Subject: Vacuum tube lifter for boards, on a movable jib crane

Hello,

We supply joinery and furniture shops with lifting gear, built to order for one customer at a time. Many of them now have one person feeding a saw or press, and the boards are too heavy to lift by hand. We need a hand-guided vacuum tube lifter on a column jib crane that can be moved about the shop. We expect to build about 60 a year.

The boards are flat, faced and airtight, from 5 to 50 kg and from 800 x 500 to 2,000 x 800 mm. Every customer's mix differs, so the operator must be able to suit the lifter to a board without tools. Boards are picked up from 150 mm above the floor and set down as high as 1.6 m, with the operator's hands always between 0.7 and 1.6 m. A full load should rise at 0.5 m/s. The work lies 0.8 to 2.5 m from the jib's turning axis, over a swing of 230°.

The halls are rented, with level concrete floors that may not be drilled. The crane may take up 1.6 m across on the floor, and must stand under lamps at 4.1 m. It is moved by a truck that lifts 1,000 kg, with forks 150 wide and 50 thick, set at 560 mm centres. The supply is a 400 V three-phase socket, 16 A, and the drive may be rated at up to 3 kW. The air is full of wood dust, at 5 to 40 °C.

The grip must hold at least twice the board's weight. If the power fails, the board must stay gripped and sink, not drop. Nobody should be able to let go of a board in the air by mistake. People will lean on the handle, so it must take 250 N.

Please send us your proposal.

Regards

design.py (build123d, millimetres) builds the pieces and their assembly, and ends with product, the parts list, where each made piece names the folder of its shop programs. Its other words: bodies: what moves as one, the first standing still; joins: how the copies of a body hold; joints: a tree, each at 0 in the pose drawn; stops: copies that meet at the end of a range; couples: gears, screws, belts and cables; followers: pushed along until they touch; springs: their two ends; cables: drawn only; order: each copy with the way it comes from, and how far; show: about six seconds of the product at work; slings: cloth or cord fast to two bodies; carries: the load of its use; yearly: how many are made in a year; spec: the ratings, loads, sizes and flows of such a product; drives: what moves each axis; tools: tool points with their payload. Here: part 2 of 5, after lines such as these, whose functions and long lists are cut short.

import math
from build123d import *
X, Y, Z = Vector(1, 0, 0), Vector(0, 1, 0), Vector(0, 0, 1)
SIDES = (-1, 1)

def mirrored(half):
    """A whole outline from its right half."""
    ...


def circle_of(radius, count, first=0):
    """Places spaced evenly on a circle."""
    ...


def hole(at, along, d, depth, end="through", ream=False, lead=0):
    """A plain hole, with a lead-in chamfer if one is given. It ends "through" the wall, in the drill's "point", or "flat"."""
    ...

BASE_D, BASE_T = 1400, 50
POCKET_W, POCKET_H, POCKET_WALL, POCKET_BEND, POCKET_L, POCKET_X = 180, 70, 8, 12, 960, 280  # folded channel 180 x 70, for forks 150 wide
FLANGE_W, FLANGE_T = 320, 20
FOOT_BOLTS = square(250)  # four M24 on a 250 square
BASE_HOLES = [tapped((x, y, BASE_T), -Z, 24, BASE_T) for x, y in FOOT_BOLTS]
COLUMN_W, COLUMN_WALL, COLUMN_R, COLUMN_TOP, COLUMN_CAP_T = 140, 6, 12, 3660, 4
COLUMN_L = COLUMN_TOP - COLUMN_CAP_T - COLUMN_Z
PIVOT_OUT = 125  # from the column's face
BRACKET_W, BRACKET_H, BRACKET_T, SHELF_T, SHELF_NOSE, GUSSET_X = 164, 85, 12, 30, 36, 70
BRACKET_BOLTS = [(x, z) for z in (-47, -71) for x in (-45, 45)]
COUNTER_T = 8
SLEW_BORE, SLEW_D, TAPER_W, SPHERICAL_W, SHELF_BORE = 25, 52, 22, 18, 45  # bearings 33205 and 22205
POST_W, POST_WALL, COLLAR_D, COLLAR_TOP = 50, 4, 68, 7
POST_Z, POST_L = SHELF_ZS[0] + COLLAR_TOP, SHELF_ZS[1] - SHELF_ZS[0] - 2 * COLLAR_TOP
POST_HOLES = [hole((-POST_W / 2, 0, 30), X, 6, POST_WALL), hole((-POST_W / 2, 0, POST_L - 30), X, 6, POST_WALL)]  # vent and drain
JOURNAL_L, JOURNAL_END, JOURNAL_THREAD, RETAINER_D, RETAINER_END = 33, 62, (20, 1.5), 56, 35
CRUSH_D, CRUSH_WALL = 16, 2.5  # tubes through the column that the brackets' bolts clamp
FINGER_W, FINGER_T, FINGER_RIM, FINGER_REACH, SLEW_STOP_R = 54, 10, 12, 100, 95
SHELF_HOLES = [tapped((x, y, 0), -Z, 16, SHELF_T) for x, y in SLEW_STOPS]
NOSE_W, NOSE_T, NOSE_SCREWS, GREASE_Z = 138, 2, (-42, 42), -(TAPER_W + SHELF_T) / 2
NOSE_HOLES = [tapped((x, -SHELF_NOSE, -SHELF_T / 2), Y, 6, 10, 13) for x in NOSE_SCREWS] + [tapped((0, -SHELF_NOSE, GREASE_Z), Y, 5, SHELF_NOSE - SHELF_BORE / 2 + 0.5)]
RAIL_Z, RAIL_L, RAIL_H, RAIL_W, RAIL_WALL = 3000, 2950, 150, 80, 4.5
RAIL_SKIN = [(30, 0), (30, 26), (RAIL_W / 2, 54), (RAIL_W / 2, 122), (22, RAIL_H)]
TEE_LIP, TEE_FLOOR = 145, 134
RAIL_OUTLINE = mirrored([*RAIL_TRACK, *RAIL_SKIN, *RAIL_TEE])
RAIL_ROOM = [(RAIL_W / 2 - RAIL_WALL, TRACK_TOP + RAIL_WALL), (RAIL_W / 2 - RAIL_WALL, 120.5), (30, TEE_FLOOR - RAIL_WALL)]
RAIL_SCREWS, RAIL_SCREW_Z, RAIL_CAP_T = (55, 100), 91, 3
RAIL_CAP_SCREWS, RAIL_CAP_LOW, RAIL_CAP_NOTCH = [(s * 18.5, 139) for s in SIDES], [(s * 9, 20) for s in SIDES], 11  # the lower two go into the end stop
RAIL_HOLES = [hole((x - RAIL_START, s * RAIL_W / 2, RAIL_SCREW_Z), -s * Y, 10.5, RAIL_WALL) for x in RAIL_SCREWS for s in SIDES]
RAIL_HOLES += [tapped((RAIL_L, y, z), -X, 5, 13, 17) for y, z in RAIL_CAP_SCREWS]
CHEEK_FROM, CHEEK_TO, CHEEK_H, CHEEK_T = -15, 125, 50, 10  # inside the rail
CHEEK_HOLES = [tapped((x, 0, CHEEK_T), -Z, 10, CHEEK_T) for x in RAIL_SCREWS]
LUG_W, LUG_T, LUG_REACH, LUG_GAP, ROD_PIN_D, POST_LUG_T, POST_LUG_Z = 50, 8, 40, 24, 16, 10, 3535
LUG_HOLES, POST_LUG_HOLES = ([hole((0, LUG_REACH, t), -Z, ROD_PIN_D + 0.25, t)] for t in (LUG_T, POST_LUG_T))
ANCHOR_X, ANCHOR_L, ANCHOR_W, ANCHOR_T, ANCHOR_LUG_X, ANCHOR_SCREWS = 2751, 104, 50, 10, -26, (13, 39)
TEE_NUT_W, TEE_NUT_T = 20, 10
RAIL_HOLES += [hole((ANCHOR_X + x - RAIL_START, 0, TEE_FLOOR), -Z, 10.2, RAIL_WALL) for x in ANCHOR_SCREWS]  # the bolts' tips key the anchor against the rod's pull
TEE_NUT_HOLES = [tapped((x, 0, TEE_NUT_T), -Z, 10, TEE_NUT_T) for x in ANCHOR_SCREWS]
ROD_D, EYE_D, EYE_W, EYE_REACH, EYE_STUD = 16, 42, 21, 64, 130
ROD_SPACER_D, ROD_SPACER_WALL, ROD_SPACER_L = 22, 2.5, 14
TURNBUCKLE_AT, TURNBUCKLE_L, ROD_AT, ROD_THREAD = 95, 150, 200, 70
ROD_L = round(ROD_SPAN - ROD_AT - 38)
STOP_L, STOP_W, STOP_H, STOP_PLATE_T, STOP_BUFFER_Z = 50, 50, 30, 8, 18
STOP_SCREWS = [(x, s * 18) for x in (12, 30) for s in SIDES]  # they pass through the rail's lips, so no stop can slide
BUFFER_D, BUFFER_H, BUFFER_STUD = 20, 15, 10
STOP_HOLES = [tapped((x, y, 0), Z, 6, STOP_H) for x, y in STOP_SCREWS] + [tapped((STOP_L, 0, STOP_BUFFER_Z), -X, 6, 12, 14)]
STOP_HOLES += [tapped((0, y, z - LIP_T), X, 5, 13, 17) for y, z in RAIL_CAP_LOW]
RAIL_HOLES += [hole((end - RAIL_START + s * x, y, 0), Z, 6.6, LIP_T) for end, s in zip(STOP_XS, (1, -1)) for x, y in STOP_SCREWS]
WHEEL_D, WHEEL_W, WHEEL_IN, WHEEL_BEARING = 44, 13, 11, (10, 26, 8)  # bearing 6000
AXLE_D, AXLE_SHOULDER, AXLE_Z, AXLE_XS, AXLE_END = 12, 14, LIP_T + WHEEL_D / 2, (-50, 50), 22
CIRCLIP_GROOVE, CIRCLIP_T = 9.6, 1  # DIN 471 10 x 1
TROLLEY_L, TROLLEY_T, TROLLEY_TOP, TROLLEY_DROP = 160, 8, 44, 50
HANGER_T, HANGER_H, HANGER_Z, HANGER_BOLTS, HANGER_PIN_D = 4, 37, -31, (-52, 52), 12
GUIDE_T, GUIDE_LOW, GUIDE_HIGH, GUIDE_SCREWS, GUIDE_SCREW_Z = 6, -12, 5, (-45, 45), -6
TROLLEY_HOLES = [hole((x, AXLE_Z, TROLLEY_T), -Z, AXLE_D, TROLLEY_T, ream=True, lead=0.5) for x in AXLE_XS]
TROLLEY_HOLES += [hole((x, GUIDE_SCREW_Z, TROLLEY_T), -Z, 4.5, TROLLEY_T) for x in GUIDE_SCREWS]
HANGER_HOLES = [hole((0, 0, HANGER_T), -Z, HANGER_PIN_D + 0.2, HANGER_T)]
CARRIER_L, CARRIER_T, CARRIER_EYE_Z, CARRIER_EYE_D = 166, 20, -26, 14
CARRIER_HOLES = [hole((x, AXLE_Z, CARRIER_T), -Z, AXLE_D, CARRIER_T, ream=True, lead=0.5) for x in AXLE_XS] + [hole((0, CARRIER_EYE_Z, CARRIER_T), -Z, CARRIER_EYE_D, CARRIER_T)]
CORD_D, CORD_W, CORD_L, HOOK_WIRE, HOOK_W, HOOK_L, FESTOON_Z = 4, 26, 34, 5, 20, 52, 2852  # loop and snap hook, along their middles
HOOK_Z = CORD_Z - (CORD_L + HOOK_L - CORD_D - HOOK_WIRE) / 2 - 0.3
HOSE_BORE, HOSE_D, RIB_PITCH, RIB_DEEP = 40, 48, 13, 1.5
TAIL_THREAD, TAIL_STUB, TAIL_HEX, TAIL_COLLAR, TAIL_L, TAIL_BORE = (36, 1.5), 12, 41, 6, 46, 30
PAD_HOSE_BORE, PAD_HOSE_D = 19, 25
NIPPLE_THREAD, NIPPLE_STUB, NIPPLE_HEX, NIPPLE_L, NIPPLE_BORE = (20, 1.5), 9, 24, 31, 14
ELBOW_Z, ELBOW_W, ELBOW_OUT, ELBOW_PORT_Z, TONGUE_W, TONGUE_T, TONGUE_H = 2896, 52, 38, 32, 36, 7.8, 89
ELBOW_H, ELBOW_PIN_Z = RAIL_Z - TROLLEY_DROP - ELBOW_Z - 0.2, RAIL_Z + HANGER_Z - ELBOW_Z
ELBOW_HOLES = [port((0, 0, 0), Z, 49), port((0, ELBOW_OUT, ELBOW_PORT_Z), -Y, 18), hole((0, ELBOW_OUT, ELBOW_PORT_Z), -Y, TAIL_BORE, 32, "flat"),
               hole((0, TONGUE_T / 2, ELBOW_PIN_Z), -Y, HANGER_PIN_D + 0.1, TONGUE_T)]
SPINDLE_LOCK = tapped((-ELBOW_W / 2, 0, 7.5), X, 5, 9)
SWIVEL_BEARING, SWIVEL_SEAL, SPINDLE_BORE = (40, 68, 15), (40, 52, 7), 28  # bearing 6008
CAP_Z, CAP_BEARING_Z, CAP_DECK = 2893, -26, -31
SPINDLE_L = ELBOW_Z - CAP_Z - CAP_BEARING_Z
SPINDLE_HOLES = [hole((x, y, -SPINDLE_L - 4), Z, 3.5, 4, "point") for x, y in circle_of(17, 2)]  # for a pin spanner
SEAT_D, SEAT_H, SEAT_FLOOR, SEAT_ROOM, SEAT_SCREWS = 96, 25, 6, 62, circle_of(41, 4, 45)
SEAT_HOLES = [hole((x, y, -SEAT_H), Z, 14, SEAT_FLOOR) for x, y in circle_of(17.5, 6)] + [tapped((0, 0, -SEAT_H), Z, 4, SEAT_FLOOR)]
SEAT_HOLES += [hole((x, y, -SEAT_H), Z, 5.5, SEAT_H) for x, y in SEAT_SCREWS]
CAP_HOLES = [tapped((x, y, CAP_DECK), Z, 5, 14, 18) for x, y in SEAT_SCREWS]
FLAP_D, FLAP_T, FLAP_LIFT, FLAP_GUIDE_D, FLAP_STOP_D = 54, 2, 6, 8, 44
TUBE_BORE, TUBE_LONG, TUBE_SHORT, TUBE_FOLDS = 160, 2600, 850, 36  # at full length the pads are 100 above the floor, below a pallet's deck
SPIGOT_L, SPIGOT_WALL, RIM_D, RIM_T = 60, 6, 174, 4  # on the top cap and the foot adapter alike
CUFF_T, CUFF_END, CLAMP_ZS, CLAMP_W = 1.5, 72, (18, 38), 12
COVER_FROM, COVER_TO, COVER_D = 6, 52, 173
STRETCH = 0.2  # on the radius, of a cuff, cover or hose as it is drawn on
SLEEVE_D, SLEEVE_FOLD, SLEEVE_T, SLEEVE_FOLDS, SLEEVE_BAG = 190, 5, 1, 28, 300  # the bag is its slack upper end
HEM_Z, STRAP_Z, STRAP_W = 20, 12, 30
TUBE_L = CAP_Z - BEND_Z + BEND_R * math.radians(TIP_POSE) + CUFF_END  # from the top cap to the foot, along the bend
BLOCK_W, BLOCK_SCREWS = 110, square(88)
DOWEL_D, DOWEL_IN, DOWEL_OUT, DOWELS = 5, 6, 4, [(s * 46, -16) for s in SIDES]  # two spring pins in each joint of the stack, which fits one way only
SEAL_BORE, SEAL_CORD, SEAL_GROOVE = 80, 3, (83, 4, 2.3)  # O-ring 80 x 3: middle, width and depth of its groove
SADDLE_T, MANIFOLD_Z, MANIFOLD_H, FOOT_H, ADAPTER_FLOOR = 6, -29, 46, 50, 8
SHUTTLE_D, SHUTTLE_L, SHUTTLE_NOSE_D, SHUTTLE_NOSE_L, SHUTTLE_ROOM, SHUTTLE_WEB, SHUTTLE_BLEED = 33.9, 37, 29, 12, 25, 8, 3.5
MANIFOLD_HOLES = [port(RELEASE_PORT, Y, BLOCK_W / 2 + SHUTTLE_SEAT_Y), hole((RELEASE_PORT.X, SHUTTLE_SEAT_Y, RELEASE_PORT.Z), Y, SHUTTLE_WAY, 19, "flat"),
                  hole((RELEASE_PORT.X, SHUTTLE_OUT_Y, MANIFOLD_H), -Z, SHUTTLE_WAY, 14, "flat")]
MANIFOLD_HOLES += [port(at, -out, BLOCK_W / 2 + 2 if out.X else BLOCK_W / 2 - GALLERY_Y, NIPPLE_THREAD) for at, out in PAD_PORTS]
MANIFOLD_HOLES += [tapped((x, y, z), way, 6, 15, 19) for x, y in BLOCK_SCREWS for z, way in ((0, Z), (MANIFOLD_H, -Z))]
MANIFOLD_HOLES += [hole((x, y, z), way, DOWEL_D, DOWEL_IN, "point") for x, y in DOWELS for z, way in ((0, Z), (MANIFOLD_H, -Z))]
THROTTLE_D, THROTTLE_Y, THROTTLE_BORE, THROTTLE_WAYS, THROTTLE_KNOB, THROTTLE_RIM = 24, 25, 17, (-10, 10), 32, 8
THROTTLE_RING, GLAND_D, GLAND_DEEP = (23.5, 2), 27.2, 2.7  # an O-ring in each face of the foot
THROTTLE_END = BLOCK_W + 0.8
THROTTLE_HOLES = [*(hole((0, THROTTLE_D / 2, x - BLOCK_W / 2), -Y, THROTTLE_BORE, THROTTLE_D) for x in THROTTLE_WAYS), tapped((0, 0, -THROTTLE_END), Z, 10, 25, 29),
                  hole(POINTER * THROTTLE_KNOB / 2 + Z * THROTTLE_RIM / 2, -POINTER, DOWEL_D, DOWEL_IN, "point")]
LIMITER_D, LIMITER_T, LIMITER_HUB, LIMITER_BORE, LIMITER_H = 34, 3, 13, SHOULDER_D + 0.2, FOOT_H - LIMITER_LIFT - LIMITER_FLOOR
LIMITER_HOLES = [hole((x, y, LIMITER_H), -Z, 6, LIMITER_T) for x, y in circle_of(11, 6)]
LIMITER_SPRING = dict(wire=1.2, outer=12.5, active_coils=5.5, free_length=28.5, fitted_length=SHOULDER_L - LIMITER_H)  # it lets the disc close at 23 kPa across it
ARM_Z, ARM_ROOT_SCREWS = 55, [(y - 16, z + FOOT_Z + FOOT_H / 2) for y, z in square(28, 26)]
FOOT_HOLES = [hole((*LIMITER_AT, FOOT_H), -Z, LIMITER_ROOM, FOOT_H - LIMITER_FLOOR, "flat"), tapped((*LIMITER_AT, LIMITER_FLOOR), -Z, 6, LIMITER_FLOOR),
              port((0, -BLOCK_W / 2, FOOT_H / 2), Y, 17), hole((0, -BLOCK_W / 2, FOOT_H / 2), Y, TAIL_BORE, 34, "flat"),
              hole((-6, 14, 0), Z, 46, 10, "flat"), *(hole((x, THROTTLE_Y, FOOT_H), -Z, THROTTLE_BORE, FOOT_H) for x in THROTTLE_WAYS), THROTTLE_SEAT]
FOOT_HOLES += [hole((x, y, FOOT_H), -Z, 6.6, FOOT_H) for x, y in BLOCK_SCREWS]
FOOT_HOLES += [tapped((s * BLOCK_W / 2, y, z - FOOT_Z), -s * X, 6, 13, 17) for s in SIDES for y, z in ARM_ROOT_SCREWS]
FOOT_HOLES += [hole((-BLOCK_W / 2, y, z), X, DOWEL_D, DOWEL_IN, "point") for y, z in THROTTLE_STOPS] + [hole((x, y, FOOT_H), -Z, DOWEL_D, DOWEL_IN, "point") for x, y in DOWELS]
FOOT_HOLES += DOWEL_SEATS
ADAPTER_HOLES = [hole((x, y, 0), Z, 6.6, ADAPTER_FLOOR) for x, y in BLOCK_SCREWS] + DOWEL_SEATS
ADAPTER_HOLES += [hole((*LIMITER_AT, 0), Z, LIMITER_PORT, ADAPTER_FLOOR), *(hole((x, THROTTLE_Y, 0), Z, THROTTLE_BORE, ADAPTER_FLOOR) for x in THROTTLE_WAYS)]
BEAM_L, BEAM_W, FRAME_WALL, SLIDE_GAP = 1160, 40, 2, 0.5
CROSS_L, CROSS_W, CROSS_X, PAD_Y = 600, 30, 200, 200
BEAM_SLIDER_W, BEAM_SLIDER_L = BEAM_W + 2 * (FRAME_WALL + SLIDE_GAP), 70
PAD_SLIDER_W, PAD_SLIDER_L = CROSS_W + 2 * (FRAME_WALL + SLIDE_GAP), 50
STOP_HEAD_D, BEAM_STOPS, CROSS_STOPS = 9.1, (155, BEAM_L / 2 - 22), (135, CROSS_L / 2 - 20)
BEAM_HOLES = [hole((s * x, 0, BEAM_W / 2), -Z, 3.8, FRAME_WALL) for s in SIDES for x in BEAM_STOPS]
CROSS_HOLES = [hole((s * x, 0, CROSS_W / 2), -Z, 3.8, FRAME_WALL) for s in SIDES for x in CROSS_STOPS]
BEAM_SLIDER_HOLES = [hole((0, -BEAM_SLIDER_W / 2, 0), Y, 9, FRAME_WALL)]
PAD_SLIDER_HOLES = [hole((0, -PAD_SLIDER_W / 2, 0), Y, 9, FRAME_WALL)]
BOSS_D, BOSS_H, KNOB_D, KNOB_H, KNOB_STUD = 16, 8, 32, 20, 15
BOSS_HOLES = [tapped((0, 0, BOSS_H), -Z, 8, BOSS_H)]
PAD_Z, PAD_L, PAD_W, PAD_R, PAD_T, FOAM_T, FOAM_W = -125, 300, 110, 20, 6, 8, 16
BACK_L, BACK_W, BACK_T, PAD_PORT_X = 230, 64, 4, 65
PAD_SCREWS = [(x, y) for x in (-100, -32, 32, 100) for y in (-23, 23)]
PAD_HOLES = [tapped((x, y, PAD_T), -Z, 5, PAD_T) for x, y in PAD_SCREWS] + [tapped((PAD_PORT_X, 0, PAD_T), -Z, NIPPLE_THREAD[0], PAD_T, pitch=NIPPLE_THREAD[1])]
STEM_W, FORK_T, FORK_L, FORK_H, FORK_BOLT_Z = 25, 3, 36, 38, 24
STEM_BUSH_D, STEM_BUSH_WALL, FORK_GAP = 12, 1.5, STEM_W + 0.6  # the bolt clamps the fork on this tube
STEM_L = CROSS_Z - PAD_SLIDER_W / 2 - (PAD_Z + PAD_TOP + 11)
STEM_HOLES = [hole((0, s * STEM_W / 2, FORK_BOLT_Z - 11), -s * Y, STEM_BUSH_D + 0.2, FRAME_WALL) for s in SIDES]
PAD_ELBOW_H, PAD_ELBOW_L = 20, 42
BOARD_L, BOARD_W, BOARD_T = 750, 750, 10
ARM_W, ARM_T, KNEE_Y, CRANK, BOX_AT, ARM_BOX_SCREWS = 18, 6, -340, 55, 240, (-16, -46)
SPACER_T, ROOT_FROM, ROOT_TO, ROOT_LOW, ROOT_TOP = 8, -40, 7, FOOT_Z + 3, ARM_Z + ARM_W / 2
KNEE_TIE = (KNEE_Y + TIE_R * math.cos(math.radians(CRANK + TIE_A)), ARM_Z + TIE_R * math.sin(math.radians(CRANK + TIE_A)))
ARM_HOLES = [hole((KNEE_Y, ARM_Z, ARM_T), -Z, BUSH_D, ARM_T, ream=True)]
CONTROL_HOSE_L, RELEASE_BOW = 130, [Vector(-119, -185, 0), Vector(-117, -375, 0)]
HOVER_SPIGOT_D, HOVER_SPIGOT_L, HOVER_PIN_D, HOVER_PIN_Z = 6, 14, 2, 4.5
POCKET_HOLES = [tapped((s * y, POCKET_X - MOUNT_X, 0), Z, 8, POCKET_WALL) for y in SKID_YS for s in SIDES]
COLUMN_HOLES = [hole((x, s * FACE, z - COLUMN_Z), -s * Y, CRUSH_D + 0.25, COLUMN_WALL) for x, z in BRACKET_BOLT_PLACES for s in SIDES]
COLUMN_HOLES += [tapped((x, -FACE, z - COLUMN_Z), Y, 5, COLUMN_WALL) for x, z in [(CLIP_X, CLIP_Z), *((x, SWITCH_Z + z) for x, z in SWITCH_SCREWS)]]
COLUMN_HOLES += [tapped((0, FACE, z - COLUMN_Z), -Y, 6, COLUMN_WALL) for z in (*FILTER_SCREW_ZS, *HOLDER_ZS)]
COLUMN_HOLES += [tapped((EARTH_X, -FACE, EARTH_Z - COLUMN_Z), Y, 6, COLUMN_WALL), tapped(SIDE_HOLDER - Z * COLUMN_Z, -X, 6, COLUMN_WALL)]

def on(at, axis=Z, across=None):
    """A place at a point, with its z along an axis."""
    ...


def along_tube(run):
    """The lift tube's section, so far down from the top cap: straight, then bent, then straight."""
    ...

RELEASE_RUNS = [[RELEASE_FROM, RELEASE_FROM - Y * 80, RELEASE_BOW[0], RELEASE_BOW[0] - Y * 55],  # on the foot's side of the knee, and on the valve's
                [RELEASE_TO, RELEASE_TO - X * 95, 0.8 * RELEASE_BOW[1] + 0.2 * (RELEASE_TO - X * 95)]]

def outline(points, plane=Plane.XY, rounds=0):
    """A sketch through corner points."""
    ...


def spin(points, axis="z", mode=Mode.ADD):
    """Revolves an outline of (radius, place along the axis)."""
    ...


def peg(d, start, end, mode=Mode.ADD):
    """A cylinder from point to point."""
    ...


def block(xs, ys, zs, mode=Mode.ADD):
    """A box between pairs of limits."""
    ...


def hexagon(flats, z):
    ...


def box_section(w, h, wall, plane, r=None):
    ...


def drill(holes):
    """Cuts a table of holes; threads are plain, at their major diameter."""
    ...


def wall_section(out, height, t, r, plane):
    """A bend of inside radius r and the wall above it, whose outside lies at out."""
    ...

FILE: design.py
def tray(length, width, t, walls, r=None):
    """A sheet with walls folded up, at an inside radius of one thickness unless one is given. walls: the height for each side, by its angle from +x."""
    r = r or t
    flat = {a: (length if a % 180 == 0 else width) / 2 - (r + t) * (a in walls) for a in (0, 90, 180, 270)}
    block((-flat[180], flat[0]), (-flat[270], flat[90]), (0, t))
    for a, height in walls.items():
        start = Rot(0, 0, a) * on((0, flat[(a + 90) % 360], 0), -Y, X)
        extrude(wall_section(flat[a] + r + t, height, t, r, Plane(start)), flat[(a + 90) % 360] + flat[(a + 270) % 360])


def bent_rod(corners, d, radius):
    """Round stock along corner points, bent at one radius."""
    with BuildLine() as path:
        FilletPolyline(*corners, radius=radius)
    with BuildSketch(Plane(origin=corners[0], z_dir=Vector(corners[1]) - Vector(corners[0]))) as section:
        Circle(d / 2)
    sweep(section.sketch, path.wire())


def groove(r, start, width, depth):
    """Outline points of a groove in a diameter of radius r, in rising order."""
    return [(r, start), (r - depth, start), (r - depth, start + width), (r, start + width)]


def stub(thread, length, sign=-1):
    """Outline points of a threaded stub, from its end to the shoulder at 0, with lead and relief."""
    r, pitch = thread[0] / 2, thread[1]
    root, relief = r - round(0.75 * pitch, 1), round(2 * pitch) - 1 * (pitch > 2)
    return [(q, sign * z) for q, z in [(root, length), (r, length - r + root), (r, relief), (root, relief), (root, 0)]]


def disc_face(place, radius):
    return place * Face(Wire.make_circle(radius))


# ================================================================ standard parts
HEXAGONS = {4: (7, 2.8, 3.2), 5: (8, 3.5, 4.7), 6: (10, 4, 5.2), 8: (13, 5.3, 6.8), 10: (16, 6.4, 8.4), 12: (18, 7.5, 10.8), 16: (24, 10, 14.8), 20: (30, 12.5, 18), 24: (36, 15, 21.5)}  # flats, head, nut
SOCKETS = {4: (7, 3), 5: (8.5, 4), 6: (10, 5), 8: (13, 6), 10: (16, 8), 16: (24, 14)}  # head, key
BUTTONS = {4: (7.6, 2.2, 2.5), 5: (9.5, 2.75, 3), 6: (10.5, 3.3, 4), 8: (14, 4.4, 5), 10: (17.5, 5.5, 6)}  # head, height, key
CLIPS = {5: (11, 0.7), 6: (12, 0.7), 9: (18.5, 1.1)}  # DIN 6799 by groove: outside, thickness
SHOULDERS = {8: (13, 5.5, 4, 6, 11), 16: (24, 11, 8, 12, 18)}  # ISO 7379 by shoulder: head, its height, key, thread, its length


def shank(d, length):
    return [(0, -length), (d / 2 - 0.5, -length), (d / 2, 0.5 - length), (d / 2, 0)]


def hex_bolt(d, length):
    flats, head, _ = HEXAGONS[d]
    with BuildPart() as part:
        extrude(hexagon(flats, 0), head)
        spin([(0, 0), (flats, 0), (flats * 0.6, head - flats * 0.06), (flats * 0.49, head), (0, head)], mode=Mode.INTERSECT)
        spin([*shank(d, length), (0, 0)])
    return part.part


def cap_screw(d, length):
    head, key = SOCKETS[d]
    with BuildPart() as part:
        spin([*shank(d, length), (head / 2, 0), (head / 2, 0.9 * d), (0.45 * head, d), (0, d)])
        extrude(hexagon(key, d), -0.55 * d, mode=Mode.SUBTRACT)
    return part.part


def button_screw(d, length):
    head, high, key = BUTTONS[d]
    with BuildPart() as part:
        spin([*shank(d, length), (head / 2, 0), (head / 2, 0.15 * high), (0.42 * head, 0.6 * high), (0.26 * head, high), (0, high)])
        extrude(hexagon(key, high), -0.6 * high, mode=Mode.SUBTRACT)
    return part.part


def set_screw(d, length):
    with BuildPart() as part:
        spin([*shank(d, length), (0, 0)])
        extrude(hexagon(d / 2, 0), -0.6 * d, mode=Mode.SUBTRACT)
    return part.part


def shoulder_screw(d, length):
    """Its origin is the foot of the ground shoulder."""
    head, high, key, size, tip = SHOULDERS[d]
    r = d / 2 - 0.015
    with BuildPart() as part:
        spin([*shank(size, tip), (r, 0), (r, length), (head / 2, length), (head / 2, length + high - 0.5), (head / 2 - 0.5, length + high), (0, length + high)])
        extrude(hexagon(key, length + high), -0.55 * high, mode=Mode.SUBTRACT)
    return part.part


def spring_pin(d, length):
    return ring(0.6 * d, d, length)


def tapping_screw(d, length):
    with BuildPart() as part:
        spin([*shank(d, length), (STOP_HEAD_D / 2, 0), (STOP_HEAD_D / 2, 2.3), (3, 4), (0, 4)])
        block((-2, 2), (-0.5, 0.5), (1.5, 4), Mode.SUBTRACT)
        block((-0.5, 0.5), (-2, 2), (1.5, 4), Mode.SUBTRACT)
    return part.part


def nut(d, high=None, collar=0, flats=None):
    flats, high = flats or HEXAGONS[d][0], high or HEXAGONS[d][2]
    with BuildPart() as part:
        extrude(hexagon(flats, 0), high)
        if collar:
            spin([(0, high), (0.47 * flats, high), (0.4 * flats, high + collar), (0, high + collar)])
        peg(d, (0, 0, 0), (0, 0, high + collar), Mode.SUBTRACT)
    return part.part


def lock_nut(d):
    return nut(d, collar=max(0.3 * d, 1.8))


def ring(bore, outside, high, z=0):
    with BuildPart() as part:
        spin([(bore / 2, z), (outside / 2, z), (outside / 2, z + high), (bore / 2, z + high)])
    return part.part


def e_clip(seat):
    outside, t = CLIPS[seat]
    with BuildPart() as part:
        with BuildSketch():
            Circle(outside / 2)
            Circle(seat / 2, mode=Mode.SUBTRACT)
            Polygon((0, -0.42 * seat), (0.3 * outside, -0.42 * seat), (outside, -seat), (outside, seat), (0.3 * outside, 0.42 * seat), (0, 0.42 * seat), align=None, mode=Mode.SUBTRACT)
        extrude(amount=t)
    return part.part


def make_circlip():
    r = CIRCLIP_GROOVE / 2
    with BuildPart() as part:
        with BuildSketch():
            with Locations((-0.3, 0)):
                Circle(r + 1.5)
            with Locations(*((r + 1.4, s * 2.1) for s in SIDES)):
                Circle(1.7)
                Circle(0.75, mode=Mode.SUBTRACT)
            Circle(r, mode=Mode.SUBTRACT)
            Rectangle(3 * r, 1, align=(Align.MIN, Align.CENTER), mode=Mode.SUBTRACT)
        extrude(amount=CIRCLIP_T)
    return part.part


def plain_bush(bore, outside, length):
    return ring(bore + 0.08, outside, length)


def make_grease_nipple():
    with BuildPart() as part:
        spin([*shank(5, 5.5), (2.5, 6), (3.25, 7.5), (2.25, 10), (0, 10)])
        extrude(hexagon(7, 0), 3)
    return part.part


def o_ring(bore, cord):
    with BuildPart() as part:
        Torus((bore + cord) / 2, cord / 2)
    return part.part


def ball_rings(bore, outside, width):
    """The inner ring of a sealed ball bearing, and its outer ring with the balls and seals."""
    split = bore + 0.32 * (outside - bore)
    with BuildPart() as inner:
        spin([(bore / 2, 0.4), (bore / 2 + 0.4, 0), (split / 2, 0), (split / 2, width), (bore / 2 + 0.4, width), (bore / 2, width - 0.4)])
    with BuildPart() as outer:
        spin([(split / 2 + 0.02, 0), (outside / 2 - 0.4, 0), (outside / 2, 0.4), (outside / 2, width - 0.4), (outside / 2 - 0.4, width), (split / 2 + 0.02, width)])
    return inner.part, outer.part


def make_taper_cone():
    with BuildPart() as part:  # with its rollers
        spin([(SLEW_BORE / 2, -TAPER_W), (16, -TAPER_W), (16, -19), (21, -20.5), (24.5, -5), (19.5, -3.5), (19.5, 0), (SLEW_BORE / 2 + 0.6, 0), (SLEW_BORE / 2, -0.6)])
    return part.part


def make_taper_cup():
    with BuildPart() as part:
        spin([(20.7, -TAPER_W), (SLEW_D / 2, -TAPER_W), (SLEW_D / 2, -4), (24.76, -4)])
    return part.part


def make_spherical_inner():
    with BuildPart() as part:  # with its two rows of rollers
        spin([(SLEW_BORE / 2, -SPHERICAL_W), (16, -SPHERICAL_W), (16.5, -16), (22, -17), (23.5, -10), (18, -9), (23.5, -8), (22, -1), (16.5, -2), (16, 0), (SLEW_BORE / 2 + 0.6, 0), (SLEW_BORE / 2, -0.6)])
    return part.part


def make_spherical_outer():
    with BuildPart() as part:
        spin([(21.82, -SPHERICAL_W), (SLEW_D / 2, -SPHERICAL_W), (SLEW_D / 2, 0), (21.82, 0), (23.75, -SPHERICAL_W / 2)])
    return part.part


def make_buffer():
    with BuildPart() as part:
        spin([*shank(6, BUFFER_STUD), (BUFFER_D / 2, 0), (BUFFER_D / 2, BUFFER_H - 1), (BUFFER_D / 2 - 1, BUFFER_H), (0, BUFFER_H)])
    return part.part


def hose_clip(d, width=12, lock=8):
    """A worm-drive clip as tightened on a diameter."""
    with BuildPart() as part:
        spin([(d / 2, -width / 2), (d / 2 + 0.8, -width / 2), (d / 2 + 0.8, width / 2), (d / 2, width / 2)])
        block((d / 2 + 0.1, d / 2 + lock), (-8, 8), (-width / 2 + 1, width / 2 - 1))
        peg(0.7 * lock, (d / 2 + lock / 2, 8, 0), (d / 2 + lock / 2, 13, 0))
    return part.part


def star_knob(stud):
    """A star knob, with a stud, or with a bore and a cross hole."""
    with BuildPart() as part:
        spin([(0, 0), (7, 0), (7, 8), (KNOB_D / 2, 11), (KNOB_D / 2, KNOB_H - 2), (KNOB_D / 2 - 3, KNOB_H), (0, KNOB_H)])
        with PolarLocations(KNOB_D / 2 + 2, 7):
            Cylinder(4.5, 2 * KNOB_H + 2, mode=Mode.SUBTRACT)
        if stud:
            spin([*shank(8, stud), (0, 0)])
        else:
            spin([(0, 0), (HOVER_SPIGOT_D / 2 + 0.3, 0), (HOVER_SPIGOT_D / 2, 0.3), (HOVER_SPIGOT_D / 2, HOVER_SPIGOT_L), (0, HOVER_SPIGOT_L)], mode=Mode.SUBTRACT)
            peg(HOVER_PIN_D, (0, -8, HOVER_PIN_Z), (0, 8, HOVER_PIN_Z), Mode.SUBTRACT)
    return part.part


def tube_plug(w):
    ribs = w - 2 * FRAME_WALL + 0.06  # tight in the tube
    with BuildPart() as part:
        with BuildSketch():
            RectangleRounded(w, w, 2 * FRAME_WALL)
        extrude(amount=3)
        extrude(box_section(ribs, ribs, 1.5, Plane.XY, FRAME_WALL), -12)
    return part.part


def clip_pin(d, grip, seat, play=0.04):
    """A pin with a groove for an E-clip on each side of what it holds."""
    r, near, wide = (d - play) / 2, grip / 2 + 0.2, CLIPS[seat][1] + 0.05
    half = [*groove(r, near, wide, r - seat / 2), (r, near + wide + 2), (r - 0.5, near + wide + 2.5), (0, near + wide + 2.5)]
    with BuildPart() as part:
        spin([*((q, -z) for q, z in reversed(half)), *half])
    return part.part


def coil(spring):
    return ring(spring["outer"] - 2 * spring["wire"], spring["outer"], spring["fitted_length"])


# ================================================================ base and column
def make_base():
    with BuildPart() as part:
        with BuildSketch():
            Circle(BASE_D / 2)
        extrude(amount=BASE_T)
        drill(BASE_HOLES)
    return part.part


def make_fork_pocket():
    """Built on its back, flanges up."""
    with BuildPart() as part:
        tray(POCKET_L, POCKET_W, POCKET_WALL, {90: POCKET_H, 270: POCKET_H}, POCKET_BEND)
        drill(POCKET_HOLES)
    return part.part


def make_column_flange():
    with BuildPart() as part:
        with BuildSketch():
            RectangleRounded(FLANGE_W, FLANGE_W, 15)
            Circle(30, mode=Mode.SUBTRACT)  # vents the column
            with Locations(*FOOT_BOLTS):
                Circle(13, mode=Mode.SUBTRACT)
        extrude(amount=FLANGE_T)
    return part.part


def make_column():
    with BuildPart() as part:
        extrude(box_section(COLUMN_W, COLUMN_W, COLUMN_WALL, Plane.XY, COLUMN_R), COLUMN_L)
        drill(COLUMN_HOLES)
    return part.part


def make_crush_tube():
    return ring(CRUSH_D - 2 * CRUSH_WALL, CRUSH_D, COLUMN_W)


def make_column_cap():
    with BuildPart() as part:
        with BuildSketch():
            RectangleRounded(COLUMN_W - COLUMN_WALL, COLUMN_W - COLUMN_WALL, COLUMN_R - COLUMN_WALL / 2)
        extrude(amount=COLUMN_CAP_T)
    return part.part


# ================================================================ slew joint
def make_shelf():
    with BuildPart() as part:
        extrude(outline(mirrored([(BRACKET_W / 2, -SHELF_NOSE), (BRACKET_W / 2, PIVOT_OUT - BRACKET_T)])), SHELF_T, dir=-Z)
        fillet(part.edges().filter_by(Axis.Z).group_by(Axis.Y)[0], 12)
        spin([(0, 0), (SLEW_D / 2 + 0.5, 0), (SLEW_D / 2, -0.5), (SLEW_D / 2, -TAPER_W), (SHELF_BORE / 2, -TAPER_W), (SHELF_BORE / 2, -SHELF_T), (0, -SHELF_T)], mode=Mode.SUBTRACT)
        drill([*SHELF_HOLES, *NOSE_HOLES])
    return part.part


def make_nose_plate():
    """Its notch clears the bearing's grease nipple."""
    with BuildPart() as part:
        with BuildSketch():
            RectangleRounded(NOSE_W, SHELF_T - 2, 3)
            with Locations(*((x, 0) for x in NOSE_SCREWS)):
                Circle(3.3, mode=Mode.SUBTRACT)
            with Locations((0, GREASE_Z)):
                SlotCenterToCenter(SHELF_T, 13, rotation=90, mode=Mode.SUBTRACT)
        extrude(amount=NOSE_T)
    return part.part


def bolted_plate(top, t):
    with BuildPart() as part:
        with BuildSketch():
            add(outline(mirrored([(BRACKET_W / 2, -BRACKET_H), (BRACKET_W / 2, top)]), rounds=4))
            with Locations(*BRACKET_BOLTS):
                Circle(5.5, mode=Mode.SUBTRACT)
        extrude(amount=t)
    return part.part


def make_bracket_back():
    return bolted_plate(0, BRACKET_T)


def make_counter_plate():
    return bolted_plate(-SHELF_T, COUNTER_T)


def make_gusset():
    back, low = PIVOT_OUT - BRACKET_T, 4 - BRACKET_H
    with BuildPart() as part:
        extrude(outline([(-30, -SHELF_T), (-30, -SHELF_T - 8), (back - 10, low), (back, low), (back, -SHELF_T)]), BRACKET_T, dir=Z)
    return part.part


def make_post():
    with BuildPart() as part:
        extrude(box_section(POST_W, POST_W, POST_WALL, Plane.XY), POST_L)
        drill(POST_HOLES)
    return part.part


def make_journal():
    r, plug = SLEW_BORE / 2, POST_W / 2 - POST_WALL - 0.1
    thread = [(q, z - JOURNAL_L) for q, z in stub(JOURNAL_THREAD, JOURNAL_END - JOURNAL_L)]
    with BuildPart() as part:
        spin([(0, -JOURNAL_END), *thread, (r - 0.5, -JOURNAL_L), (r, 0.5 - JOURNAL_L), (r, 0), (18, 0), (18, 1), (COLLAR_D / 2, 1),
              (COLLAR_D / 2, COLLAR_TOP), (plug, COLLAR_TOP), (plug, COLLAR_TOP + 19), (plug - 1, COLLAR_TOP + 20), (0, COLLAR_TOP + 20)])
    return part.part


def make_bearing_retainer():
    r, cover = SLEW_BORE / 2 + 0.05, -SHELF_T - 1
    with BuildPart() as part:  # clamps the inner ring, covers the bearing, and keeps the post from lifting out
        spin([(r, -RETAINER_END), (RETAINER_D / 2 - 0.5, -RETAINER_END), (RETAINER_D / 2, 0.5 - RETAINER_END), (RETAINER_D / 2, cover), (15.8, cover), (15.8, -TAPER_W), (r + 0.5, -TAPER_W), (r, -TAPER_W - 0.5)])
    return part.part


def make_bearing_spacer():
    return ring(SLEW_BORE + 0.1, 31.6, TAPER_W - SPHERICAL_W)


def make_stop_finger():
    """It goes round the post, and meets a stop at each end of the swing."""
    out = POST_W / 2 + FINGER_RIM
    half = [(-out, out), (POST_W / 2, out), (POST_W, FINGER_W / 2), (FINGER_REACH, FINGER_W / 2)]
    with BuildPart() as part:
        with BuildSketch():
            add(outline([*((x, -y) for x, y in half), *reversed(half)], rounds=6))
            RectangleRounded(POST_W + 0.3, POST_W + 0.3, 2 * POST_WALL, mode=Mode.SUBTRACT)
        extrude(amount=FINGER_T)
    return part.part


# ================================================================ jib
def make_rail():
    with BuildPart() as part:
        with BuildSketch(Plane.YZ):
            add(outline(RAIL_OUTLINE))
            add(outline(mirrored(RAIL_ROOM)), mode=Mode.SUBTRACT)
        extrude(amount=RAIL_L, dir=X)
        drill(RAIL_HOLES)
    return part.part


def make_rail_cap():
    with BuildPart() as part:
        with BuildSketch():
            add(outline(mirrored(RAIL_SKIN), rounds=3))
            with Locations(*RAIL_CAP_SCREWS, *RAIL_CAP_LOW):
                Circle(2.75, mode=Mode.SUBTRACT)
            with Locations((0, RAIL_H)):
                RectangleRounded(2 * RAIL_CAP_NOTCH, 2 * (RAIL_H - TEE_FLOOR), 8, mode=Mode.SUBTRACT)
        extrude(amount=RAIL_CAP_T, dir=Z)
    return part.part


def make_rail_cheek():
    with BuildPart() as part:
        with BuildSketch():
            with Locations(((CHEEK_FROM + CHEEK_TO) / 2, 0)):
                RectangleRounded(CHEEK_TO - CHEEK_FROM, CHEEK_H, 8)
        extrude(amount=CHEEK_T)
        drill(CHEEK_HOLES)
    return part.part


def lug(back, t, holes):
    with BuildPart() as part:
        with BuildSketch(Plane.XY.shift_origin((0, -back))):
            Rectangle(LUG_W, back + LUG_REACH + 22, align=(Align.CENTER, Align.MIN))
        extrude(amount=t)
        fillet(part.edges().filter_by(Axis.Z).group_by(Axis.Y)[-1], 15)
        drill(holes)
    return part.part


def make_rod_lug():
    return lug(0, LUG_T, LUG_HOLES)


def make_post_lug():
    """It runs back across the post's side."""
    return lug(POST_W - 2 * POST_WALL, POST_LUG_T, POST_LUG_HOLES)


def make_rod_spacer():
    return ring(ROD_SPACER_D - 2 * ROD_SPACER_WALL, ROD_SPACER_D, ROD_SPACER_L)


def make_anchor_plate():
    with BuildPart() as part:
        with BuildSketch():
            RectangleRounded(ANCHOR_L, ANCHOR_W, 5)
            with Locations(*((x, 0) for x in ANCHOR_SCREWS)):
                Circle(5.5, mode=Mode.SUBTRACT)
        extrude(amount=ANCHOR_T)
    return part.part


def make_slot_nut():
    with BuildPart() as part:
        with BuildSketch():
            RectangleRounded(ANCHOR_L, TEE_NUT_W, 3)
        extrude(amount=TEE_NUT_T)
        drill(TEE_NUT_HOLES)
    return part.part


def make_tie_rod():
    with BuildPart() as part:
        Cylinder(ROD_D / 2, ROD_L, align=(Align.CENTER, Align.CENTER, Align.MIN))
    return part.part


def rod_end(male):
    with BuildPart() as part:
        peg(EYE_D, (-7.5, 0, 0), (7.5, 0, 0))
        peg(26, (-EYE_W / 2, 0, 0), (EYE_W / 2, 0, 0))
        if male:
            spin([(0, 15), (7, 15), (ROD_D / 2, 24), (ROD_D / 2, EYE_STUD), (0, EYE_STUD)])
        else:
            spin([(0, 15), (7, 15), (10.4, 28), (10.4, EYE_REACH), (ROD_D / 2, EYE_REACH), (ROD_D / 2, 32), (0, 32)])
        peg(ROD_PIN_D, (-EYE_W, 0, 0), (EYE_W, 0, 0), Mode.SUBTRACT)
    return part.part


def make_turnbuckle():
    r = ROD_D / 2
    with BuildPart() as part:
        spin([(r, 0), (10.5, 0), (12, 22), (12, TURNBUCKLE_L - 22), (10.5, TURNBUCKLE_L), (r, TURNBUCKLE_L), (r, TURNBUCKLE_L - 22), (9, TURNBUCKLE_L - 24), (9, 24), (r, 22)])
        peg(8, (-15, 0, TURNBUCKLE_L / 2), (15, 0, TURNBUCKLE_L / 2), Mode.SUBTRACT)
    return part.part


def make_stop_block():
    with BuildPart() as part:
        Box(STOP_L, STOP_W, STOP_H, align=(Align.MIN, Align.CENTER, Align.MIN))
        drill(STOP_HOLES)
    return part.part


def make_stop_plate():
    with BuildPart() as part:
        with BuildSketch():
            with Locations((sum(x for x, _ in STOP_SCREWS) / len(STOP_SCREWS), 0)):
                RectangleRounded(40, 56, 4)
            with Locations(*STOP_SCREWS):
                Circle(3.3, mode=Mode.SUBTRACT)
        extrude(amount=STOP_PLATE_T)
    return part.part


# ================================================================ trolley and hose carriers
def make_trolley_plate():
    notch = TONGUE_W / 2 + 2
    with BuildPart() as part:
        with BuildSketch():
            add(outline(mirrored([(notch, GUIDE_LOW - 1), (notch, -TROLLEY_DROP), (TROLLEY_L / 2, -TROLLEY_DROP), (TROLLEY_L / 2, TROLLEY_TOP)]), rounds=4))
            with Locations(*((x, HANGER_Z) for x in HANGER_BOLTS)):
                Circle(4.5, mode=Mode.SUBTRACT)
        extrude(amount=TROLLEY_T, dir=Z)
        drill(TROLLEY_HOLES)
    return part.part


def make_hanger_plate():
    with BuildPart() as part:
        with BuildSketch():
            with Locations((0, HANGER_H / 2 - TROLLEY_DROP - HANGER_Z)):
                RectangleRounded(TROLLEY_L, HANGER_H, 3)
            with Locations(*((x, 0) for x in HANGER_BOLTS)):
                Circle(4.5, mode=Mode.SUBTRACT)
        extrude(amount=HANGER_T)
        drill(HANGER_HOLES)
    return part.part


def make_guide_strip():
    with BuildPart() as part:
        with BuildSketch():
            with Locations((0, (GUIDE_LOW + GUIDE_HIGH) / 2)):
                RectangleRounded(TROLLEY_L - 4, GUIDE_HIGH - GUIDE_LOW, 3)
            with Locations(*((x, GUIDE_SCREW_Z) for x in GUIDE_SCREWS)):
                Circle(2.25, mode=Mode.SUBTRACT)
        extrude(amount=GUIDE_T)
    return part.part


def axle(plate):
    """Pressed into a plate of that thickness, up to its shoulder."""
    r, seat, shoulder = WHEEL_BEARING[0] / 2, AXLE_D / 2 + 0.015, AXLE_SHOULDER / 2
    end = [(r, WHEEL_IN), *groove(r, WHEEL_IN + WHEEL_BEARING[2], CIRCLIP_T + 0.1, r - CIRCLIP_GROOVE / 2), (r, AXLE_END - 0.5), (r - 0.5, AXLE_END), (0, AXLE_END)]
    with BuildPart() as part:
        spin([*((q, -z) for q, z in reversed(end)), (seat - 0.3, -WHEEL_IN), (seat, 0.3 - WHEEL_IN), (seat, plate / 2), (shoulder, plate / 2), (shoulder, WHEEL_IN), *end])
    return part.part


def make_axle():
    return axle(TROLLEY_T)


def make_carrier_axle():
    return axle(CARRIER_T)


def make_wheel():
    """Pressed on its bearing, and captive between its own shoulder and the wall of the track."""
    r, seat, deep = WHEEL_D / 2, WHEEL_BEARING[1] / 2 - 0.045, WHEEL_BEARING[2]
    with BuildPart() as part:
        spin([(seat + 0.5, 0), (r - 1, 0), (r, 1), (r, WHEEL_W - 1), (r - 1, WHEEL_W), (11, WHEEL_W), (11, deep), (seat, deep), (seat, 0.5)])
    return part.part


def make_hanger_pin():
    return clip_pin(HANGER_PIN_D, TROLLEY_T + 2 * HANGER_T, 9)


def make_carrier_body():
    with BuildPart() as part:
        extrude(outline(mirrored([(12, CARRIER_EYE_Z - 14), (12, -16), (24, -6), (24, 1), (CARRIER_L / 2, 1), (CARRIER_L / 2, TROLLEY_TOP)]), rounds=3), CARRIER_T, dir=Z)
        drill(CARRIER_HOLES)
    return part.part


def oval_ring(plane, length, width, wire):
    with BuildPart() as part:
        with BuildSketch(plane, mode=Mode.PRIVATE) as eye:
            SlotOverall(length, width, rotation=90)
        path = eye.sketch.face().outer_wire()
        sweep(disc_face(on(path @ 0, path % 0), wire / 2), path)
    return part.part


def make_hose_strap():
    eye = RAIL_Z + HOOK_Z - HOOK_L / 2 - FESTOON_Z - 1.3
    with BuildPart() as part:
        peg(HOSE_D + 6, (-7, 7, 0), (7, -7, 0))
        block((-1.5, 1.5), (-9, 9), (HOSE_D / 2 - 2, eye + 9))
        peg(HOSE_D + 1, (-20, 20, 0), (20, -20, 0), Mode.SUBTRACT)
        peg(8, (-3, 0, eye), (3, 0, eye), Mode.SUBTRACT)
    return part.part


# ================================================================ top swivel and lift tube
def make_swivel_elbow():
    with BuildPart() as part:
        block((-ELBOW_W / 2, ELBOW_W / 2), (-ELBOW_W / 2, ELBOW_OUT), (0, ELBOW_H))
        fillet(part.edges().filter_by(Axis.Z).group_by(Axis.Y)[0], 16)
        block((-TONGUE_W / 2, TONGUE_W / 2), (-TONGUE_T / 2, TONGUE_T / 2), (ELBOW_H, TONGUE_H))
        drill([*ELBOW_HOLES, SPINDLE_LOCK])
    return part.part


def make_spindle():
    r, bore = SWIVEL_BEARING[0] / 2, SPINDLE_BORE / 2
    with BuildPart() as part:  # screwed in, and locked by a set screw
        spin([(bore, TAIL_STUB), *stub(TAIL_THREAD, TAIL_STUB, 1), (r - 0.6, 0), (r, -1.5), (r, -SPINDLE_L), (24, -SPINDLE_L), (24, -SPINDLE_L - 4), (bore, -SPINDLE_L - 4)])
        drill(SPINDLE_HOLES)
    return part.part


def spigot():
    """The outline that takes the lift tube's cuff, from the rim to the mouth, with a groove under each clamp."""
    r = TUBE_BORE / 2
    return [(RIM_D / 2 - 1, 0), (RIM_D / 2, 1), (RIM_D / 2, RIM_T), (r, RIM_T), *(p for z in CLAMP_ZS for p in groove(r, z - 1.5, 3, 1.5)), (r, SPIGOT_L - 2), (r - 1, SPIGOT_L), (r - SPIGOT_WALL, SPIGOT_L)]

def make_top_cap():
    seat, seal, top = SWIVEL_BEARING[1] / 2, SWIVEL_SEAL[1] / 2, CAP_BEARING_Z + SWIVEL_BEARING[2]
    with BuildPart() as part:
        spin([*((r, -z) for r, z in spigot()), (TUBE_BORE / 2 - SPIGOT_WALL, CAP_DECK), (seat + 0.5, CAP_DECK), (seat, CAP_DECK + 0.5), (seat, top), (30, top), (30, top + 1),
              (22, top + 1), (22, -SWIVEL_SEAL[2]), (seal, -SWIVEL_SEAL[2]), (seal, -1), (seal + 0.5, 0)])
        drill(CAP_HOLES)
    return part.part


def make_shaft_seal():
    r, out, w = SWIVEL_SEAL[0] / 2, SWIVEL_SEAL[1] / 2, SWIVEL_SEAL[2]
    with BuildPart() as part:
        spin([(out, 0), (out, w), (out - 1.5, w), (out - 1.5, 1.5), (r + 2.2, 1.5), (r + 1.8, w - 1), (r + 0.6, w - 1), (r - 0.2, w - 2.2), (r + 0.8, 2), (r + 0.8, 0)])
    return part.part


def make_check_seat():
    r, top, floor = SWIVEL_BEARING[1] / 2 - 0.05, CAP_BEARING_Z - CAP_DECK, SEAT_FLOOR - SEAT_H
    with BuildPart() as part:  # its spigot holds the bearing's outer ring
        spin([(0, -SEAT_H), (SEAT_D / 2 - 1, -SEAT_H), (SEAT_D / 2, 1 - SEAT_H), (SEAT_D / 2, 0), (r, 0), (r, top - 0.5), (r - 0.5, top), (SEAT_ROOM / 2, top), (SEAT_ROOM / 2, floor), (0, floor)])
        drill(SEAT_HOLES)
    return part.part


def make_check_flap():
    return ring(FLAP_GUIDE_D + 0.5, FLAP_D, FLAP_T)


def make_flap_guide():
    r, top = FLAP_GUIDE_D / 2, FLAP_T + FLAP_LIFT
    with BuildPart() as part:  # its wide head keeps the open flap from being drawn onto the spindle's mouth
        spin([(2.25, 0), (r - 0.3, 0), (r, 0.3), (r, top), (FLAP_STOP_D / 2, top), (FLAP_STOP_D / 2, top + 2), (2.25, top + 2)])
    return part.part


def make_tube_cuff():
    return ring(TUBE_BORE - 2 * STRETCH, TUBE_BORE + 2 * CUFF_T, CUFF_END - RIM_T, RIM_T)


def make_lift_tube():
    """Coated cloth that folds inward between the turns of its wire; the helix is drawn as thick crests."""
    lap, run = TUBE_BORE / 2 + CUFF_T, TUBE_L - 2 * CUFF_END - 8
    ends = [(SPIGOT_L, lap, lap + 1), (CUFF_END + 0.5, lap, lap + 1)]
    folds = [(CUFF_END + 4 + run * k / (2 * TUBE_FOLDS), *((70, 71) if k % 2 else (lap - 2.5, lap + 1))) for k in range(2 * TUBE_FOLDS + 1)]
    rows = [*ends, *folds, *((TUBE_L - s, a, b) for s, a, b in reversed(ends))]
    with BuildPart() as part:
        add(between([disc_face(along_tube(s), r) for s, _, r in rows], [disc_face(along_tube(s), r) for s, r, _ in rows]))
    return part.part


def between(outer, inner):
    """The thin wall between two ruled lofts through sections."""
    skins = [Shell.make_loft([f.outer_wire() for f in faces], ruled=True).faces() for faces in (outer, inner)]
    rims = [Face(outer[k].outer_wire(), [inner[k].outer_wire()]) for k in (0, -1)]
    return Solid(Shell([*skins[0], *skins[1], *rims])).fix()


def make_sleeve():
    """Cloth, gathered into folds that wander and merge round the tube."""
    flare, last = COVER_TO + 16, TUBE_L - COVER_TO - 10
    bag = [flare + (SLEEVE_BAG - flare) * k / 8 for k in range(8)]
    gathers = [SLEEVE_BAG + (last - SLEEVE_BAG) * k / (2 * SLEEVE_FOLDS) for k in range(2 * SLEEVE_FOLDS + 1)]

    def fold(k, run, out):
        slack = max(1 - run / SLEEVE_BAG, 0)
        lean = (3.5 + 5 * bool(slack)) * math.sin(math.pi * (run - flare) / (last - flare)) ** 0.5
        drift = [1.3 * math.sin(a + 0.57 * k) + 0.9 * math.sin(2 * a - 0.71 * k) for a in (math.pi * j / 4 for j in range(8))]
        radii = [SLEEVE_D / 2 + out + 1.5 * math.sin(0.47 * k) + 4 * slack**2 + SLEEVE_FOLD * math.cos(math.pi * k + 0.8 * d) for d in drift]
        rim = Edge.make_spline([Vector(x * r, y * r, 0) for (x, y), r in zip(circle_of(1, 8), radii)], periodic=True, parameters=list(range(9)))
        return along_tube(run) * Rot(lean * math.sin(0.61 * k), lean * math.sin(0.43 * k + 1), 0) * Face(Wire([rim]))

    def skin(out):
        top, foot = ([disc_face(along_tube(run), COVER_D / 2 + out) for run in hem] for hem in ((HEM_Z, COVER_TO), (TUBE_L - COVER_TO, TUBE_L - COVER_FROM)))
        return [*top, *(fold(k, run, out) for k, run in enumerate(bag + gathers)), *foot]

    with BuildPart() as part:
        add(between(skin(SLEEVE_T), skin(0)))
    return part.part


def make_clamp_cover():
    r, out = TUBE_BORE / 2 + CUFF_T - STRETCH, COVER_D / 2
    with BuildPart() as part:
        spin([(r, COVER_FROM), (out, COVER_FROM), (out, COVER_TO), (r, COVER_TO), (r, COVER_TO - 4), (out - 1, COVER_TO - 6), (out - 1, COVER_FROM + 5), (r, COVER_FROM + 3)])
    return part.part


def make_sleeve_strap():
    r = COVER_D / 2 + SLEEVE_T
    with BuildPart() as part:
        spin([(r - SLEEVE_T, 0), (r + 1.5, 0), (r + 1.5, STRAP_W), (r, STRAP_W), (r, HEM_Z - STRAP_Z), (r - SLEEVE_T, HEM_Z - STRAP_Z)])
        block((-r - 7, -r - 0.5), (-14, 14), (0, STRAP_W))
    return part.part


# ================================================================ foot and manifold
def seal_groove(y, z, into):
    middle, width, depth = SEAL_GROOVE
    add(Pos(0, y, min(z, z + into * depth)) * ring(middle - width, middle + width, depth), mode=Mode.SUBTRACT)


def make_foot_adapter():
    with BuildPart() as part:
        spin([*spigot(), (TUBE_BORE / 2 - SPIGOT_WALL, ADAPTER_FLOOR), (0, ADAPTER_FLOOR), (0, 0)])
        drill(ADAPTER_HOLES)
    return part.part


def make_foot():
    with BuildPart() as part:
        with BuildSketch():
            RectangleRounded(BLOCK_W, BLOCK_W, 6)
        extrude(amount=FOOT_H)
        seal_groove(0, FOOT_H, -1)
        drill(FOOT_HOLES)
        drill([hole((s * BLOCK_W / 2, THROTTLE_Y, FOOT_H / 2), -s * X, GLAND_D, GLAND_DEEP, "flat") for s in SIDES])
    return part.part


def make_manifold():
    with BuildPart() as part:
        with BuildSketch():
            RectangleRounded(BLOCK_W, BLOCK_W, 6)
        extrude(amount=MANIFOLD_H)
        seal_groove(0, MANIFOLD_H, -1)
        drill(MANIFOLD_HOLES)
    return part.part


def make_shuttle():
    r, nose, land = SHUTTLE_D / 2, SHUTTLE_NOSE_D / 2, SHUTTLE_L - SHUTTLE_NOSE_L
    with BuildPart() as part:
        spin([(0, 0), (r - 0.3, 0), (r, 0.3), (r, land - 0.5), (r - 0.5, land), (nose, land), (nose, SHUTTLE_L), (0, SHUTTLE_L)])
        drill([hole((0, 0, 0), Z, SHUTTLE_ROOM, SHUTTLE_L - SHUTTLE_WEB, "flat"), hole((0, 0, SHUTTLE_L), -Z, SHUTTLE_BLEED, SHUTTLE_WEB)])
    return part.part


def make_limiter():
    bore, hub, r = LIMITER_BORE / 2, LIMITER_HUB / 2, LIMITER_D / 2
    with BuildPart() as part:
        spin([(bore, 0), (hub - 0.5, 0), (hub, 0.5), (hub, LIMITER_H - LIMITER_T), (r, LIMITER_H - LIMITER_T), (r, LIMITER_H), (bore, LIMITER_H)])
        drill(LIMITER_HOLES)
    return part.part


def make_limiter_spring():
    return coil(LIMITER_SPRING)


def make_throttle():
    """A plug cock between tube and pads: it sets the hover height of the empty frame, which floats at 12 kPa."""
    r, knob = THROTTLE_D / 2 - 0.075, THROTTLE_KNOB / 2
    with BuildPart() as part:
        spin([(0, -THROTTLE_END), (r - 0.3, -THROTTLE_END), (r, 0.6 - THROTTLE_END), (r, 0), (knob, 0), *groove(knob, THROTTLE_RIM, 6, 3), (knob, 29), (knob - 1, 30), (0, 30)])
        drill(THROTTLE_HOLES)
    return part.part


def hose_tail(thread, stub_l, flats, d, length, bore):
    r = d / 2
    barbs = [p for z in (0.4 * length, 0.7 * length) for p in groove(r, round(z), 3, 0.8)]
    with BuildPart() as part:
        spin([(bore / 2, -stub_l), *stub(thread, stub_l), (r, 0), *barbs, (r, length - 2), (r - 1, length), (bore / 2, length)])
        extrude(hexagon(flats, 0), TAIL_COLLAR)
        peg(bore, (0, 0, 0), (0, 0, TAIL_COLLAR), Mode.SUBTRACT)
    return part.part


def make_hose_tail():
    return hose_tail(TAIL_THREAD, TAIL_STUB, TAIL_HEX, HOSE_BORE, TAIL_L, TAIL_BORE)


def make_pad_nipple():
    return hose_tail(NIPPLE_THREAD, NIPPLE_STUB, NIPPLE_HEX, PAD_HOSE_BORE, NIPPLE_L, NIPPLE_BORE)


def ribbed_hose(path, side=Z):
    """A length of spiral hose that starts with a plain cuff on its tail; the spiral is drawn as rings."""
    cuff = TAIL_L - TAIL_COLLAR
    count = 2 * round((path.length - cuff) / RIB_PITCH)
    places = []
    for run in [0, *(cuff + (path.length - cuff) * k / count for k in range(count + 1))]:
        ahead = path % (run / path.length)
        side = (side - ahead * side.dot(ahead)).normalized()
        places.append(on(path @ (run / path.length), ahead, side))
    radii = [HOSE_D / 2, *(HOSE_D / 2 - RIB_DEEP * (k % 2) for k in range(count + 1))]
    with BuildPart() as part:
        add(between([disc_face(p, r) for p, r in zip(places, radii)], [disc_face(p, HOSE_BORE / 2 - STRETCH) for p in (places[0], *places[1::2])]))
    return part.part


def make_control_hose():
    return ribbed_hose(Edge.make_line((0, 0, TAIL_COLLAR), (0, 0, TAIL_COLLAR + CONTROL_HOSE_L)), X)


def make_release_hose(k):
    return ribbed_hose(FilletPolyline(*RELEASE_RUNS[k], radius=58).wire())


def hose_end(bore, outside, length, z=0):
    return ring(bore - 2 * STRETCH, outside, length, z)


# ================================================================ suction frame
def frame_tube(w, length, holes, r=None):
    with BuildPart() as part:
        extrude(box_section(w, w, FRAME_WALL, Plane.YZ, r), length / 2, both=True)
        drill(holes)
    return part.part


def make_beam():
    return frame_tube(BEAM_W, BEAM_L, BEAM_HOLES)


def make_cross_arm():
    return frame_tube(CROSS_W, CROSS_L, CROSS_HOLES)


def make_beam_slider():
    return frame_tube(BEAM_SLIDER_W, BEAM_SLIDER_L, BEAM_SLIDER_HOLES)


def make_pad_slider():
    return frame_tube(PAD_SLIDER_W, PAD_SLIDER_L, PAD_SLIDER_HOLES)


def make_saddle():
    with BuildPart() as part:
        with BuildSketch():
            RectangleRounded(BLOCK_W, BLOCK_W, 6)
            with Locations(*BLOCK_SCREWS):
                Circle(3.3, mode=Mode.SUBTRACT)
            with Locations(*DOWELS):
                Circle(DOWEL_D / 2 + 0.15, mode=Mode.SUBTRACT)
        extrude(amount=SADDLE_T)
    return part.part


def make_knob_boss():
    with BuildPart() as part:
        spin([(0, 0), (BOSS_D / 2, 0), (BOSS_D / 2, BOSS_H - 0.5), (BOSS_D / 2 - 0.5, BOSS_H), (0, BOSS_H)])
        drill(BOSS_HOLES)
    return part.part


def make_pad_stem():
    with BuildPart() as part:
        extrude(box_section(STEM_W, STEM_W, FRAME_WALL, Plane.XY), STEM_L)
        drill(STEM_HOLES)
    return part.part


def make_stem_bush():
    return ring(STEM_BUSH_D - 2 * STEM_BUSH_WALL, STEM_BUSH_D, FORK_GAP)


def make_pad_fork():
    with BuildPart() as part:
        tray(FORK_L, FORK_GAP + 2 * FORK_T, FORK_T, {90: FORK_H, 270: FORK_H})
        fillet(part.edges().filter_by(Axis.Y).group_by(Axis.Z)[-1], 10)
        peg(8.4, (0, -STEM_W, FORK_BOLT_Z), (0, STEM_W, FORK_BOLT_Z), Mode.SUBTRACT)
    return part.part


def make_pad_back():
    with BuildPart() as part:
        with BuildSketch():
            RectangleRounded(BACK_L, BACK_W, 8)
            with Locations(*PAD_SCREWS):
                Circle(2.75, mode=Mode.SUBTRACT)
            with Locations((PAD_PORT_X, 0)):
                Circle(10.5, mode=Mode.SUBTRACT)
        extrude(amount=BACK_T)
    return part.part


def make_pad_plate():
    with BuildPart() as part:
        with BuildSketch():
            RectangleRounded(PAD_L, PAD_W, PAD_R)
        extrude(amount=PAD_T)
        drill(PAD_HOLES)
    return part.part


def make_pad_seal():
    with BuildPart() as part:
        extrude(box_section(PAD_L, PAD_W, FOAM_W, Plane.XY, PAD_R), FOAM_T)
    return part.part


def make_pad_elbow():
    knee, tip = (0, 0, PAD_ELBOW_H), (PAD_ELBOW_L, 0, PAD_ELBOW_H)
    with BuildPart() as part:
        peg(NIPPLE_THREAD[0], (0, 0, -NIPPLE_STUB), (0, 0, 0))
        block((-12, 12), (-12, 12), (0, PAD_ELBOW_H + 12))
        peg(PAD_HOSE_BORE, knee, tip)
        peg(NIPPLE_BORE + 1, (0, 0, -NIPPLE_STUB), (0, 0, PAD_ELBOW_H + 8), Mode.SUBTRACT)
        peg(NIPPLE_BORE, knee, tip, Mode.SUBTRACT)
    return part.part


def make_board():
    with BuildPart() as part:
        Box(BOARD_L, BOARD_W, BOARD_T, align=(Align.CENTER, Align.CENTER, Align.MAX))
    return part.part


# ================================================================ handle and control valve
def make_handle_arm():
    """The level arm, from the foot to the knee."""
    with BuildPart() as part:
        with BuildSketch():
            add(outline([(ROOT_TO, ROOT_LOW), (ROOT_TO, ROOT_TOP), (KNEE_Y, ROOT_TOP), (KNEE_Y, ARM_Z - 11), (-90, ARM_Z - 15), (ROOT_FROM, ROOT_LOW)], rounds=4))
            SlotCenterPoint((Vector(KNEE_Y, ARM_Z) + Vector(KNEE_TIE)) / 2, KNEE_TIE, 28)
            with Locations(*ARM_ROOT_SCREWS):
                Circle(3.3, mode=Mode.SUBTRACT)
            with Locations(KNEE_TIE):
                Circle(4.2, mode=Mode.SUBTRACT)
        extrude(amount=ARM_T, dir=Z)
        drill(ARM_HOLES)
    return part.part


def make_arm_spacer():
    with BuildPart() as part:
        with BuildSketch():
            add(outline([(ROOT_FROM, ROOT_LOW), (ROOT_TO, ROOT_LOW), (ROOT_TO, ROOT_TOP), (ROOT_FROM, ROOT_TOP)], rounds=4))
            with Locations(*ARM_ROOT_SCREWS):
                Circle(3.3, mode=Mode.SUBTRACT)
        extrude(amount=SPACER_T, dir=Z)
    return part.part
